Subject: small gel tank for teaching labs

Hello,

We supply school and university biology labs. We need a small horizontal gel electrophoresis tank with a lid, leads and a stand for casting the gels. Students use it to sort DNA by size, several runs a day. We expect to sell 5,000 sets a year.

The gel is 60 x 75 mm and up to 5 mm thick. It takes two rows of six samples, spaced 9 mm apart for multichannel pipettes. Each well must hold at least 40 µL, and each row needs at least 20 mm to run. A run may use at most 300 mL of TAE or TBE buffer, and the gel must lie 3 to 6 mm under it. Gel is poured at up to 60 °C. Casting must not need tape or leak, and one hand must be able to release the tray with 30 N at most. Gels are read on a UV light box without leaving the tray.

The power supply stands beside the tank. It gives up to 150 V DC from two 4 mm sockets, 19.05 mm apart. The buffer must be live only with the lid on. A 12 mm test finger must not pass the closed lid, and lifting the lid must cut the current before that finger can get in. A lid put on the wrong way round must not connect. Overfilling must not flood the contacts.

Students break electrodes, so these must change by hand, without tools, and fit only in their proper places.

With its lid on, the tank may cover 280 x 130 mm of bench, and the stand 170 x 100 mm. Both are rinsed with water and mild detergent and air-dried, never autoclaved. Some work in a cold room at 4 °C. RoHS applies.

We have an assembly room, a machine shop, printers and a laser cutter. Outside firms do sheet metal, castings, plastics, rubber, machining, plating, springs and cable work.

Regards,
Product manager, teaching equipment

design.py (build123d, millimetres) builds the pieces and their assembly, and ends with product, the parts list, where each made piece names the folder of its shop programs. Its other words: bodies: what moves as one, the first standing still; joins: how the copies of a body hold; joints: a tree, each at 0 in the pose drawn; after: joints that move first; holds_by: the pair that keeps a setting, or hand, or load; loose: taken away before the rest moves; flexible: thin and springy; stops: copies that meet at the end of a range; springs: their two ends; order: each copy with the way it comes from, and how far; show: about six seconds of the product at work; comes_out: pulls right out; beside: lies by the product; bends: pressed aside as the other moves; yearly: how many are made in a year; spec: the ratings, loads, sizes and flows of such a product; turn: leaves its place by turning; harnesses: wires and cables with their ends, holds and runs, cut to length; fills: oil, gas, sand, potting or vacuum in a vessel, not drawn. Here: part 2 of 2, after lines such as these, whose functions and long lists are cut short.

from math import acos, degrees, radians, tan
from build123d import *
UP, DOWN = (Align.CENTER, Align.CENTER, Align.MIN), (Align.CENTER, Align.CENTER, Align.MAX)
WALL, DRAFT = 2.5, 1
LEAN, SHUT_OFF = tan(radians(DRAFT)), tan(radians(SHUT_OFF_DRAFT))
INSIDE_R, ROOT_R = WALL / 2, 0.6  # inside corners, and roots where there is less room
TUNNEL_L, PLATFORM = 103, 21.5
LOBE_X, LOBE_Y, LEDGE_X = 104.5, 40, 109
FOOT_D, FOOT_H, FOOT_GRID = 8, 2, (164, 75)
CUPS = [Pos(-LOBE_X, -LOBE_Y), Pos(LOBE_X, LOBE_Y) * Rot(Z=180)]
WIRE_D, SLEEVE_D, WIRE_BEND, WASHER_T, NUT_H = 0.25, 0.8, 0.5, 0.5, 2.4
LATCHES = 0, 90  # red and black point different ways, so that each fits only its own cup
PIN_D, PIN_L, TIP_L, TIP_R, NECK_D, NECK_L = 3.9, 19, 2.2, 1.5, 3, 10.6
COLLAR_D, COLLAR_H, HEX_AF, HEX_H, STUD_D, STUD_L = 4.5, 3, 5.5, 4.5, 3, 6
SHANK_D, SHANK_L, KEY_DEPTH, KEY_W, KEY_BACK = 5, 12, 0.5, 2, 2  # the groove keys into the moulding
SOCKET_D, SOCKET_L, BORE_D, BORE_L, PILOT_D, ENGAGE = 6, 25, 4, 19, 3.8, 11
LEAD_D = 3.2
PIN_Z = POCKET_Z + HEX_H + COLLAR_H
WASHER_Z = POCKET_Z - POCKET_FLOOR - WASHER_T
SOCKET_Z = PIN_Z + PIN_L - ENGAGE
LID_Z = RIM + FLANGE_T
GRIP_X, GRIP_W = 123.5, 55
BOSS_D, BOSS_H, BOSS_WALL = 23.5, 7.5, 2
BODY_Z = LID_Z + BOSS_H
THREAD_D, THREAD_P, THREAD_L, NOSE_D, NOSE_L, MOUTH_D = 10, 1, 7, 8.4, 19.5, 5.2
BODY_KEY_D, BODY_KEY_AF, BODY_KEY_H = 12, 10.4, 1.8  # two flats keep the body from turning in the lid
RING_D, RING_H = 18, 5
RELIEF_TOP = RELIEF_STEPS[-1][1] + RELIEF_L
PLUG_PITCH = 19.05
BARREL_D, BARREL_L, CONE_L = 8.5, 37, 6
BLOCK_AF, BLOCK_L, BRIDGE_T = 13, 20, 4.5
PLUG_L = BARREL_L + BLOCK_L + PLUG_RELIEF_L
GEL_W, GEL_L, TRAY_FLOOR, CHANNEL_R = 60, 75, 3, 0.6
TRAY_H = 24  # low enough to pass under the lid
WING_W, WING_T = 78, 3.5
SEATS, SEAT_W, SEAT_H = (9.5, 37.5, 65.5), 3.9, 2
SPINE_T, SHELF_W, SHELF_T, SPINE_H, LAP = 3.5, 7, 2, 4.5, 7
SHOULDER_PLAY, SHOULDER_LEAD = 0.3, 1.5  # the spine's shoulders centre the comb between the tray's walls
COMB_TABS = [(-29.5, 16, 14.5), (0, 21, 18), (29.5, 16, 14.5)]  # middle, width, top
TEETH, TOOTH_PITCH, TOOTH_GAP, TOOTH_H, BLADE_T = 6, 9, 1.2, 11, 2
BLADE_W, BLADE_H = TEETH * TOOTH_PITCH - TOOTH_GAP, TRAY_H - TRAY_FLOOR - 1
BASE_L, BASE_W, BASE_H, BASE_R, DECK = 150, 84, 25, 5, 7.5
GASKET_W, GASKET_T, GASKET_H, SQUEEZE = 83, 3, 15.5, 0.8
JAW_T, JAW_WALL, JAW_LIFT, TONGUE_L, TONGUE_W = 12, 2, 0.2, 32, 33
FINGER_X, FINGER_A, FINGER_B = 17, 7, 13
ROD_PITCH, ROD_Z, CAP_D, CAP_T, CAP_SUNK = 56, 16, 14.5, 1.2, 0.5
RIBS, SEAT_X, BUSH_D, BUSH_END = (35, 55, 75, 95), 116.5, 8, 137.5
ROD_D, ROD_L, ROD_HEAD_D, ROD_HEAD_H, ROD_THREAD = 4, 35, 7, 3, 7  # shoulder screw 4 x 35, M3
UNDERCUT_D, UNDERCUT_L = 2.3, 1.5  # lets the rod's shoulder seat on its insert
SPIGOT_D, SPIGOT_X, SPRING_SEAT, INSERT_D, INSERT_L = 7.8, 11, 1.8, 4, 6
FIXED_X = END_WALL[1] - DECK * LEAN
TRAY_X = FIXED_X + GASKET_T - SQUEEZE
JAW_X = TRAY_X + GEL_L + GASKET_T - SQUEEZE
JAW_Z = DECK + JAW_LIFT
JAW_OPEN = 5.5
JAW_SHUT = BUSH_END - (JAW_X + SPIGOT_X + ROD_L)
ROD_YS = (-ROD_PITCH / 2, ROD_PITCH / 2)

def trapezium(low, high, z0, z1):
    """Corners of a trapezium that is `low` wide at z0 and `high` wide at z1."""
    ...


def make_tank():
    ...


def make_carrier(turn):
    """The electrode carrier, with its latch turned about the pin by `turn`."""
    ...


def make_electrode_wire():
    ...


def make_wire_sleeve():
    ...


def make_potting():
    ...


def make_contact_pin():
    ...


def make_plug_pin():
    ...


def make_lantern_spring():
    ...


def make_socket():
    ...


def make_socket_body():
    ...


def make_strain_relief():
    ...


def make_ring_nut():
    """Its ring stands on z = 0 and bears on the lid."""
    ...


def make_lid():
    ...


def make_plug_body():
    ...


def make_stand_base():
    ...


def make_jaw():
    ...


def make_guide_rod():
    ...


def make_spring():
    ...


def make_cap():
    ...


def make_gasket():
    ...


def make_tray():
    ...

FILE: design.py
def make_comb_spine():
    shoulders = GEL_W + 2 * (LEAN * (TRAY_H - TRAY_FLOOR - LAP) - SHOULDER_PLAY)
    with BuildPart() as spine:
        with BuildSketch(Plane.YZ) as face:
            with Locations((0, 0.2 - SEAT_H)):
                Rectangle(WING_W - 3, SPINE_H + SEAT_H - 0.2, align=(Align.CENTER, Align.MIN))
            for y, width, top in COMB_TABS:
                with Locations((y, 0)):
                    Polygon(*trapezium(width, width - 2.5, SPINE_H, top), align=None)
            fillet([v for v in face.vertices() if v.Y > SPINE_H + 1], 2.5)
            Rectangle(shoulders, LAP, align=(Align.CENTER, Align.MAX))
            chamfer(face.vertices().group_by(Axis.Y)[0], SHOULDER_LEAD)
        extrude(amount=SPINE_T / 2, both=True)
        fillet([e for e in spine.edges() if abs(e.center().X) > 1 and e.center().Z > 0], 0.7)
        with BuildSketch():
            SlotOverall(WING_W + 2, SHELF_W, rotation=90)
        extrude(amount=SHELF_T)
        # Rebate that takes a blade of any tooth count
        with BuildSketch(Plane.YZ.offset(SPINE_T / 2)):
            Rectangle(BLADE_W + 0.4, LAP, align=(Align.CENTER, Align.MAX))
        extrude(amount=-BLADE_T, mode=Mode.SUBTRACT)
    return spine.part


def make_comb_blade():
    with BuildPart() as blade:
        with BuildSketch(Plane.YZ.offset(BLADE_T)):
            Rectangle(BLADE_W, BLADE_H, align=(Align.CENTER, Align.MAX))
            with Locations((0, -BLADE_H)), GridLocations(TOOTH_PITCH, 0, TEETH - 1, 1):
                SlotOverall(2 * TOOTH_H, TOOTH_GAP, rotation=90, mode=Mode.SUBTRACT)
        extrude(amount=-BLADE_T, taper=DRAFT)
    return blade.part


def make_foot():
    with BuildPart() as foot:
        Cone(6.7 / 2, FOOT_D / 2, FOOT_H, align=DOWN)
    return foot.part


def make_washer():
    with BuildPart() as washer:
        Cylinder(3.5, WASHER_T, align=UP)
        Hole(1.6)
    return washer.part


def make_nut():
    with BuildPart() as nut:
        with BuildSketch():
            RegularPolygon(5.5 / 2, 6, major_radius=False)
        extrude(amount=NUT_H)
        Hole(STUD_D / 2)
    return nut.part


def make_insert():
    with BuildPart() as insert:
        Cylinder(INSERT_D / 2, INSERT_L, align=DOWN)
        Hole(STUD_D / 2)
    return insert.part


COLOURS = "Red", "Black"
X_UP, Z_UP, Z_DOWN = [1, 0, 0], [0, 0, 1], [0, 0, -1]
LID_LIFT, COMB_LIFT, TRAY_LIFT = 60, 90, 55
TRAY_IN_TANK = FOOT_H + PLATFORM - DECK
BODY_THREAD = {"male": True, "d": THREAD_D, "pitch": THREAD_P, "from": [0, 0, -THREAD_L], "to": [0, 0, -BODY_KEY_H]}
RING_THREAD = {"male": False, "d": THREAD_D, "pitch": THREAD_P, "from": [0, 0, 0], "to": [0, 0, RING_H]}
ROD_END = {"male": True, "d": STUD_D, "pitch": 0.5, "from": [0, 0, -ROD_THREAD], "to": [0, 0, -UNDERCUT_L]}
TANK = Pos(0, 0, FOOT_H)
ENDS = [TANK * cup for cup in CUPS]
STAND = Pos(-138, -130, 0)
PLUG = Pos(132, -131, BLOCK_AF / 2) * Rot(Z=-27) * Rot(X=90)
PRONGS = [PLUG * place for place in GridLocations(PLUG_PITCH, 0, 2, 1)]
RODS = [STAND * Pos(0, y, ROD_Z) * Rot(Y=90) for y in ROD_YS]
TRAY = STAND * Pos(TRAY_X + GEL_L / 2, 0, DECK)
COMBS = [STAND * Pos(TRAY_X + x, 0, DECK + TRAY_H) for x in SEATS[:2]]


def at(place, x=0, y=0, z=0):
    return [round(v, 2) for v in (place * Pos(x, y, z)).position]


FINGER = at(STAND, JAW_X + FINGER_X + FINGER_A, 0, BASE_H - 5)
WING = at(STAND, TRAY_X + (SEATS[1] + SEATS[2]) / 2, -WING_W / 2, DECK + TRAY_H - WING_T / 2)
COMB_TAB = at(COMBS[1], SPINE_T / 2, 0, COMB_TABS[1][2] - 5)
SPRINGS = ["Spring-1", "Spring-2"]
CONTACTS = [["Lantern spring-1", "Socket-1"], ["Lantern spring-2", "Socket-2"]]


def lead(n, net, length, way):
    """One lead, from its socket in the lid, over the tank's back and along the bench to its plug pin."""
    end, prong = ENDS[n - 1], PRONGS[n - 1]
    back = [round(v, 3) for v in -Plane(prong).z_dir]
    return {"name": f"{net} lead",
            "ends": {"socket": {"on": f"Socket-{n}", "by": "solder", "at": at(end, z=SOCKET_Z + SOCKET_L), "out": Z_UP},
                     "pin": {"on": f"Plug pin-{n}", "by": "solder", "at": at(prong, z=-SHANK_L), "out": back}},
            "holds": {"lid": {"by": f"{COLOURS[n - 1]} strain relief-1", "at": at(end, z=BODY_Z + RELIEF_TOP - 2), "along": Z_UP},
                      "plug": {"by": "Plug body-1", "at": at(prong, z=2 - PLUG_L), "along": back}},
            "runs": [["socket", 17.5, "lid", length, *way, "plug", 59, "pin"]],
            "cables": [{"kind": "1x0.75 flex test lead, black, 600 V", "d": LEAD_D, "from": "socket", "to": "pin", "cores": [[net, "1", "1", "black", 0.1]]}]}


def act(name, joint, grip, place, hold, by, curve):
    return {"act": name, "joint": joint, "from": curve[0][0], "to": curve[-1][0], "grip": grip, "at": place, "hold": hold,
            "by": by, "curve": curve, "source": "worked"}


def electrode(n):
    """Steps that build one electrode aside and push it into its cup."""
    colour = COLOURS[n - 1]
    return [{"group": f"{colour} electrode", "steps": [
                {"put": [f"{colour} carrier-1"]},
                {"group": f"{colour} pin", "steps": [{"put": [f"Contact pin-{n}"]}, {"put": [f"Lantern spring-{n}"], "from": Z_UP, "travel": 15}]},
                {"put": [f"@{colour} pin"], "from": Z_UP, "travel": 30},
                *[{"put": [copy], "from": Z_DOWN, "travel": 15} for copy in (f"Washer-{n}", f"Wave washer-{n}", f"Nut-{n}")],
                # The wire is soldered to the pin and sleeved before the pin goes in, and is threaded and tied afterwards
                {"put": [f"Electrode wire-{n}"], "in_place": "threaded"},
                {"put": [f"Wire sleeve-{n}"], "in_place": "threaded"},
                {"put": [f"Potting-{n}"], "in_place": "poured"}]},
            {"put": [f"@{colour} electrode"], "from": Z_UP, "travel": 60}]


def socket_in_lid(n):
    """Steps that mould one socket's body and strain relief, and fasten it in the lid."""
    colour = COLOURS[n - 1]
    return [{"group": f"{colour} socket", "steps": [
                {"put": [f"Socket-{n}"]},
                *[{"put": [f"{colour} {piece}-1"], "from": Z_UP, "travel": 35} for piece in ("socket body", "strain relief")]]},
            {"put": [f"@{colour} socket"], "from": Z_UP, "travel": 20},
            {"put": [f"{colour} ring nut-1"], "from": Z_DOWN, "travel": 30}]


if __name__ == "__main__":
    body, relief, ring, lantern, gasket = make_socket_body(), make_strain_relief(), make_ring_nut(), make_lantern_spring(), make_gasket()
    assembly = Compound(children=[
        TANK * make_tank(),  # Tank-1
        *[TANK * place * make_foot() for place in GridLocations(*FOOT_GRID, 2, 2)],  # Foot
        ENDS[0] * make_carrier(LATCHES[0]),  # Red carrier-1
        ENDS[1] * make_carrier(LATCHES[1]),  # Black carrier-1
        *[end * Pos(0, 0, WASHER_Z) * make_washer() for end in ENDS],  # Washer
        *[end * Pos(0, 0, WASHER_Z - WASHER_T) * make_washer() for end in ENDS],  # Wave washer
        *[end * make_electrode_wire() for end in ENDS],  # Electrode wire
        *[end * make_wire_sleeve() for end in ENDS],  # Wire sleeve
        *[end * make_potting() for end in ENDS],  # Potting
        *[end * Pos(0, 0, PIN_Z) * make_contact_pin() for end in ENDS],  # Contact pin
        *[end * Pos(0, 0, WASHER_Z - WASHER_T - NUT_H) * make_nut() for end in ENDS],  # Nut
        *[place * lantern for place in [end * Pos(0, 0, PIN_Z) for end in ENDS] + PRONGS],  # Lantern spring
        TANK * Pos(0, 0, LID_Z) * make_lid(),  # Lid-1
        ENDS[0] * Pos(0, 0, BODY_Z) * body,  # Red socket body-1
        ENDS[1] * Pos(0, 0, BODY_Z) * body,  # Black socket body-1
        ENDS[0] * Pos(0, 0, BODY_Z) * relief,  # Red strain relief-1
        ENDS[1] * Pos(0, 0, BODY_Z) * relief,  # Black strain relief-1
        *[end * Pos(0, 0, SOCKET_Z) * make_socket() for end in ENDS],  # Socket
        ENDS[0] * Pos(0, 0, BODY_Z - BOSS_WALL) * Rot(X=180) * ring,  # Red ring nut-1
        ENDS[1] * Pos(0, 0, BODY_Z - BOSS_WALL) * Rot(X=180) * ring,  # Black ring nut-1
        PLUG * make_plug_body(),  # Plug body-1
        *[prong * make_plug_pin() for prong in PRONGS],  # Plug pin
        STAND * make_stand_base(),  # Stand base-1
        STAND * Pos(JAW_X + JAW_LIFT * LEAN, 0, JAW_Z) * make_jaw(),  # Jaw-1
        STAND * Pos(FIXED_X - (ROOT_R + GASKET_H) * LEAN, 0, DECK + ROOT_R + GASKET_H) * Rot(Y=90 - DRAFT) * gasket,  # Gasket-1
        STAND * Pos(JAW_X + JAW_LIFT * LEAN, 0, JAW_Z) * Rot(Y=DRAFT - 90) * gasket,  # Gasket-2
        *[rod * Pos(0, 0, JAW_X + SPIGOT_X) * make_insert() for rod in RODS],  # Insert
        *[rod * Pos(0, 0, JAW_X + SPIGOT_X) * make_guide_rod() for rod in RODS],  # Guide rod
        *[rod * Pos(0, 0, JAW_X + SPRING_SEAT) * make_spring() for rod in RODS],  # Spring
        *[rod * Pos(0, 0, BASE_L - CAP_SUNK) * make_cap() for rod in RODS],  # Cap
        TRAY * make_tray(),  # Tray-1
        *[comb * make_comb_spine() for comb in COMBS],  # Comb spine
        *[comb * Pos(SPINE_T / 2 - BLADE_T, 0, 0) * make_comb_blade() for comb in COMBS],  # Comb blade
    ])

product = {
    "name": "Horizontal gel electrophoresis tank with lid and casting stand",
    "yearly": 5000,
    "pieces": {
        "Tank": {"folder": "tank", "material": "PC", "finish": "clear"},
        "Foot": {"bought": "FOOT 8x2"},
        "Red carrier": {"folder": "red_carrier", "material": "PC", "finish": "#c8202a plastic"},
        "Black carrier": {"folder": "black_carrier", "material": "PC", "finish": "black plastic"},
        "Washer": {"bought": "ISO7089 M3", "material": "brass", "finish": "nickel"},
        "Wave washer": {"bought": "DIN137 M3", "material": "stainless steel 304", "finish": "stainless steel"},
        "Electrode wire": {"bought": "platinum wire 99.99 %, 0.25 mm", "material": "platinum", "finish": "chrome", "flexible": True},
        "Wire sleeve": {"bought": "PTFE sleeving 0.3 x 0.8", "material": "PTFE", "finish": "clear", "flexible": True},
        "Potting": {"folder": "potting", "material": "cast polyurethane", "finish": "black plastic"},
        "Contact pin": {"folder": "contact_pin", "material": "brass C360", "finish": "gold"},
        "Nut": {"bought": "ISO4032 M3", "material": "brass", "finish": "nickel"},
        "Lantern spring": {"bought": "lantern contact spring for 4 mm plugs, nickel plated", "material": "beryllium copper", "finish": "nickel", "flexible": True},
        "Lid": {"folder": "lid", "material": "PC", "finish": "clear grey"},
        "Red socket body": {"folder": "socket_body", "material": "PA6-GF30", "finish": "#ee2c34 plastic", "threads": [BODY_THREAD]},
        "Black socket body": {"folder": "socket_body", "material": "PA6-GF30", "finish": "black plastic", "threads": [BODY_THREAD]},
        "Red strain relief": {"folder": "strain_relief", "material": "TPU", "finish": "#ee2c34 plastic"},
        "Black strain relief": {"folder": "strain_relief", "material": "TPU", "finish": "black plastic"},
        "Socket": {"folder": "socket", "material": "brass C360", "finish": "nickel"},
        "Red ring nut": {"folder": "ring_nut", "material": "ABS", "finish": "#c8202a plastic", "threads": [RING_THREAD]},
        "Black ring nut": {"folder": "ring_nut", "material": "ABS", "finish": "black plastic", "threads": [RING_THREAD]},
        "Plug body": {"folder": "plug_body", "material": "TPU", "finish": "black plastic"},  # Shore 50 D
        "Plug pin": {"folder": "plug_pin", "material": "brass C360", "finish": "nickel"},
        "Stand base": {"folder": "stand_base", "material": "ABS", "finish": "white plastic"},
        "Jaw": {"folder": "jaw", "material": "ABS", "finish": "white plastic"},
        "Gasket": {"folder": "gasket", "material": "foam", "finish": "#707070 rubber"},  # soft closed-cell silicone, about 30 kPa at a quarter
        "Insert": {"bought": "INSERT M3x6"},
        "Guide rod": {"bought": "socket shoulder screw 4 x 35, M3, A2", "material": "stainless steel 304", "finish": "stainless steel", "threads": [ROD_END]},
        "Spring": {"folder": "spring", "material": "stainless steel 304", "finish": "stainless steel"},
        "Cap": {"folder": "cap", "material": "PP", "finish": "white plastic"},
        "Tray": {"folder": "tray", "material": "acrylic", "finish": "clear"},
        "Comb spine": {"folder": "comb_spine", "material": "PC", "finish": "white plastic"},
        "Comb blade": {"folder": "comb_blade", "material": "PC", "finish": "#808080 plastic"},
    },
    "bodies": {
        "bench": ["Tank-1"],
        "lid": ["Lid-1", "Socket-1", "Socket-2", *[f"{colour} {piece}-1" for colour in COLOURS for piece in ("socket body", "strain relief", "ring nut")]],
        "jaw": ["Jaw-1", "Gasket-2", "Insert-1", "Insert-2", "Guide rod-1", "Guide rod-2"],
        "tray": ["Tray-1"],
        **{f"comb {n}": [f"Comb spine-{n}", f"Comb blade-{n}"] for n in (1, 2)},
    },
    "joins": [
        *[[f"Foot-{n}", "Tank-1", "glue"] for n in (1, 2, 3, 4)],
        ["Gasket-1", "Stand base-1", "glue"], ["Gasket-2", "Jaw-1", "glue"],
        *[join for n, colour in enumerate(COLOURS, 1) for join in (
            [f"{colour} carrier-1", "Tank-1", "snap"],
            [f"Electrode wire-{n}", f"{colour} carrier-1", "tie"],
            [f"Electrode wire-{n}", f"Contact pin-{n}", "solder"],  # lead-free Sn96.5Ag3Cu0.5, as at the sockets and plug pins
            [f"Potting-{n}", f"{colour} carrier-1", "glue"],
            [f"Potting-{n}", f"Contact pin-{n}", "glue"],
            # Lantern springs are sprung over the tip and closed round the neck, where they stay free to turn
            [f"Lantern spring-{n}", f"Contact pin-{n}", "snap"],
            [f"Lantern spring-{n + 2}", f"Plug pin-{n}", "snap"],
            [f"{colour} socket body-1", f"Socket-{n}", "overmould"],
            [f"{colour} strain relief-1", f"{colour} socket body-1", "overmould"],
            ["Plug body-1", f"Plug pin-{n}", "overmould"],
            [f"Insert-{n}", "Jaw-1", "press"],  # knurled, and set with heat
            [f"Cap-{n}", "Stand base-1", "snap"],
            [f"Comb blade-{n}", f"Comb spine-{n}", "glue"])],
    ],
    "joints": [
        {"name": "lid", "type": "slide", "on": "bench", "moves": "lid", "at": at(TANK, z=LID_Z), "axis": Z_UP, "range": [0, LID_LIFT],
         "comes_out": True, "holds_by": CONTACTS[0]},  # both contacts hold it
        # The jaw reaches its shut stop only with the tray out
        {"name": "jaw", "type": "slide", "on": "bench", "moves": "jaw", "at": at(STAND, SEAT_X, 0, ROD_Z), "axis": X_UP, "range": [JAW_SHUT, JAW_OPEN]},
        # Only the jaw must give before it lifts; lid and combs are off before it goes into the tank
        {"name": "tray", "type": "turn-slide", "on": "bench", "moves": "tray", "at": [v / 2 for v in at(TRAY)], "axis": Z_UP,
         "range": {"slide": [0, TRAY_LIFT], "turn": [0, 360]}, "loose": True,
         "after": {"tray.slide": TRAY_LIFT, "jaw": JAW_OPEN, "lid": LID_LIFT, "comb 1": COMB_LIFT, "comb 2": COMB_LIFT}},
        *[{"name": f"comb {n}", "type": "slide", "on": "tray", "moves": f"comb {n}", "at": at(comb), "axis": Z_UP, "range": [0, COMB_LIFT], "loose": True}
          for n, comb in enumerate(COMBS, 1)],
    ],
    "stops": [
        {"joint": "lid", "at": 0, "between": ["Lid-1", "Tank-1"]},
        {"joint": "jaw", "at": JAW_SHUT, "between": ["Guide rod-1", "Stand base-1"]},
        {"joint": "jaw", "at": JAW_OPEN, "between": ["Jaw-1", "Stand base-1"]},
        {"joint": "tray.slide", "at": 0, "between": ["Tray-1", "Stand base-1"]},
    ],
    "bends": CONTACTS,
    "springs": [{"copy": f"Spring-{n}", "from": ["jaw", at(rod, z=JAW_X + SPRING_SEAT)], "to": ["bench", at(rod, z=SEAT_X)]} for n, rod in enumerate(RODS, 1)],
    "beside": ["Stand base-1"],
    "fills": [{"in": "Tank-1", "of": "water", "litres": 0.3}],  # TAE or TBE running buffer
    "harnesses": [
        lead(1, "Anode", 530, [[-102, -40, 102], [-87, -15, 116], [-58, 22, 104], [-45, 50, 71], [-23, 76, 30], [0, 80, 3], [70, 80, 2], [135, 65, 2], [163, 15, 2], [168, -25, 2]]),
        lead(2, "Cathode", 605, [[105, 40, 104], [72, 50, 114], [37, 62, 92], [5, 76, 56], [-30, 90, 18], [-45, 105, 3], [-15, 112, 2], [40, 90, 2], [110, 84, 2], [150, 60, 2], [177, 8, 2], [184, -32, 2]]),
    ],
    "order": [
        {"put": ["Tank-1"]},
        {"put": [f"Foot-{n}" for n in (1, 2, 3, 4)], "from": Z_DOWN, "travel": 5},
        *electrode(1), *electrode(2),
        {"group": "lid", "steps": [{"put": ["Lid-1"]}, *socket_in_lid(1), *socket_in_lid(2)]},
        {"put": ["@lid"], "from": Z_UP, "travel": LID_LIFT},
        # Sockets and plug pins are soldered to their leads before the strain reliefs and the plug body are moulded over them
        {"group": "plug", "steps": [{"put": ["Plug pin-1", "Plug pin-2"]}, {"put": ["Plug body-1"], "from": list(-Plane(PLUG).z_dir), "travel": 15},
                                    {"put": ["Lantern spring-3", "Lantern spring-4"], "from": list(Plane(PLUG).z_dir), "travel": 15}]},
        {"put": ["@plug"], "from": Z_UP, "travel": 20},
        {"put": ["Stand base-1"], "from": Z_UP, "travel": 30},
        {"put": ["Gasket-1"], "from": X_UP, "travel": 10},
        {"group": "jaw", "steps": [{"put": ["Jaw-1"]},
                                   {"put": ["Insert-1", "Insert-2"], "from": X_UP, "travel": 10},
                                   {"put": ["Gasket-2"], "from": [-1, 0, 0], "travel": 5},
                                   {"put": ["Spring-1", "Spring-2"], "from": X_UP, "travel": 15}]},
        {"put": ["@jaw"], "path": [[-25, 0, 0], [0, 0, 25]]},
        {"put": ["Guide rod-1", "Guide rod-2"], "from": X_UP, "travel": 55},
        {"put": ["Cap-1", "Cap-2"], "from": X_UP, "travel": 10},
        {"put": ["Tray-1"], "from": Z_UP, "travel": TRAY_LIFT},  # with the jaw drawn back
        *[step for n in (1, 2) for step in (
            {"group": f"comb {n}", "steps": [{"put": [f"Comb spine-{n}"]}, {"put": [f"Comb blade-{n}"], "from": X_UP, "travel": 5}]},
            {"put": [f"@comb {n}"], "from": Z_UP, "travel": COMB_LIFT})],
    ],
    "spec": {
        "volts": 150, "watts": 23,  # in 1x TAE buffer; switch and fuse are in the supply
        "mates": [["Plug pin-1", "4 mm plug"], ["Contact pin-1", "4 mm plug"], ["Socket-1", "4 mm socket"]],
        "wetted": ["Tank-1", "Tray-1", "Red carrier-1", "Black carrier-1", "Electrode wire-1", "Electrode wire-2",
                   "Wire sleeve-1", "Wire sleeve-2", "Comb blade-1", "Comb blade-2", "Gasket-1", "Gasket-2"],
        "meets": ["water"], "range_c": [4, 60],
        "work": [{"drive": "jaw", "by": "finger", "out": "jaw", "travel": JAW_OPEN - JAW_SHUT}],
        "acts": [
            act("draw jaw back", "jaw", "Jaw-1", FINGER, "Stand base-1", SPRINGS, [[0, 0], [2 * SQUEEZE, 18], [JAW_OPEN, 22]]),
            act("set tray in stand", "tray.slide", "Tray-1", WING, "Stand base-1", [], [[TRAY_LIFT, -0.4], [0, -0.4]]),
            act("release jaw", "jaw", "Jaw-1", FINGER, "Stand base-1", SPRINGS, [[JAW_OPEN, -16], [2 * SQUEEZE, -14], [0, 0]]),
            act("fit comb", "comb 2", "Comb spine-2", COMB_TAB, "Stand base-1", [], [[COMB_LIFT, -0.08], [0, -0.08]]),
            act("pull comb from gel", "comb 2", "Comb spine-2", COMB_TAB, "Stand base-1", ["suction"], [[0, 0.1], [1, 1.5], [4, 0.5], [5, 0.08], [COMB_LIFT, 0.08]]),
            act("lift tray out", "tray.slide", "Tray-1", WING, "Stand base-1", ["adhesive gel"], [[0, 0.5], [1, 1.5], [8, 0.5], [TRAY_LIFT, 0.5]]),
            act("carry tray to tank", "tray.turn", "Tray-1", WING, "Tank-1", [], [[0, 0], [180, 0]]),  # level, so the weight does no work
            act("lower tray into tank", "tray.slide", "Tray-1", WING, "Tank-1", [], [[TRAY_LIFT, -0.5], [TRAY_IN_TANK, -0.5]]),
            act("close lid", "lid", "Lid-1", at(TANK, LOBE_X, 0, LID_Z + WALL), "Tank-1", CONTACTS, [[LID_LIFT, -1.1], [5.5, -1.1], [4, 16], [2.8, 12], [0, 12]]),
            {"act": "plug into supply", "mate": "4 mm socket", "grip": "Plug body-1", "at": at(PLUG, z=-BARREL_L - BLOCK_L / 2),
             "by": ["Lantern spring-3", "Lantern spring-4"], "curve": [[0, 0], [5.5, 0], [7, 17], [8.5, 13], [PIN_L, 13]], "source": "worked"},
            act("open lid", "lid", "Lid-1", at(TANK, GRIP_X - 3, 0, LID_Z), "Tank-1", CONTACTS, [[0, 16], [0.5, 14], [2.8, 14], [5.5, 1.1], [LID_LIFT, 1.1]]),
        ],
    },
    "show": [
        {"move": {"comb 1": COMB_LIFT, "comb 2": COMB_LIFT}, "seconds": 0.9},
        {"move": {"lid": LID_LIFT}, "seconds": 0.9},
        {"move": {"jaw": JAW_OPEN}, "seconds": 0.5},
        {"move": {"tray.slide": TRAY_LIFT}, "seconds": 0.7},
        {"move": {"tray.turn": 180}, "seconds": 1.3},
        {"move": {"tray.slide": TRAY_IN_TANK}, "seconds": 0.7},
        {"move": {"lid": 0}, "seconds": 1},
    ],
}
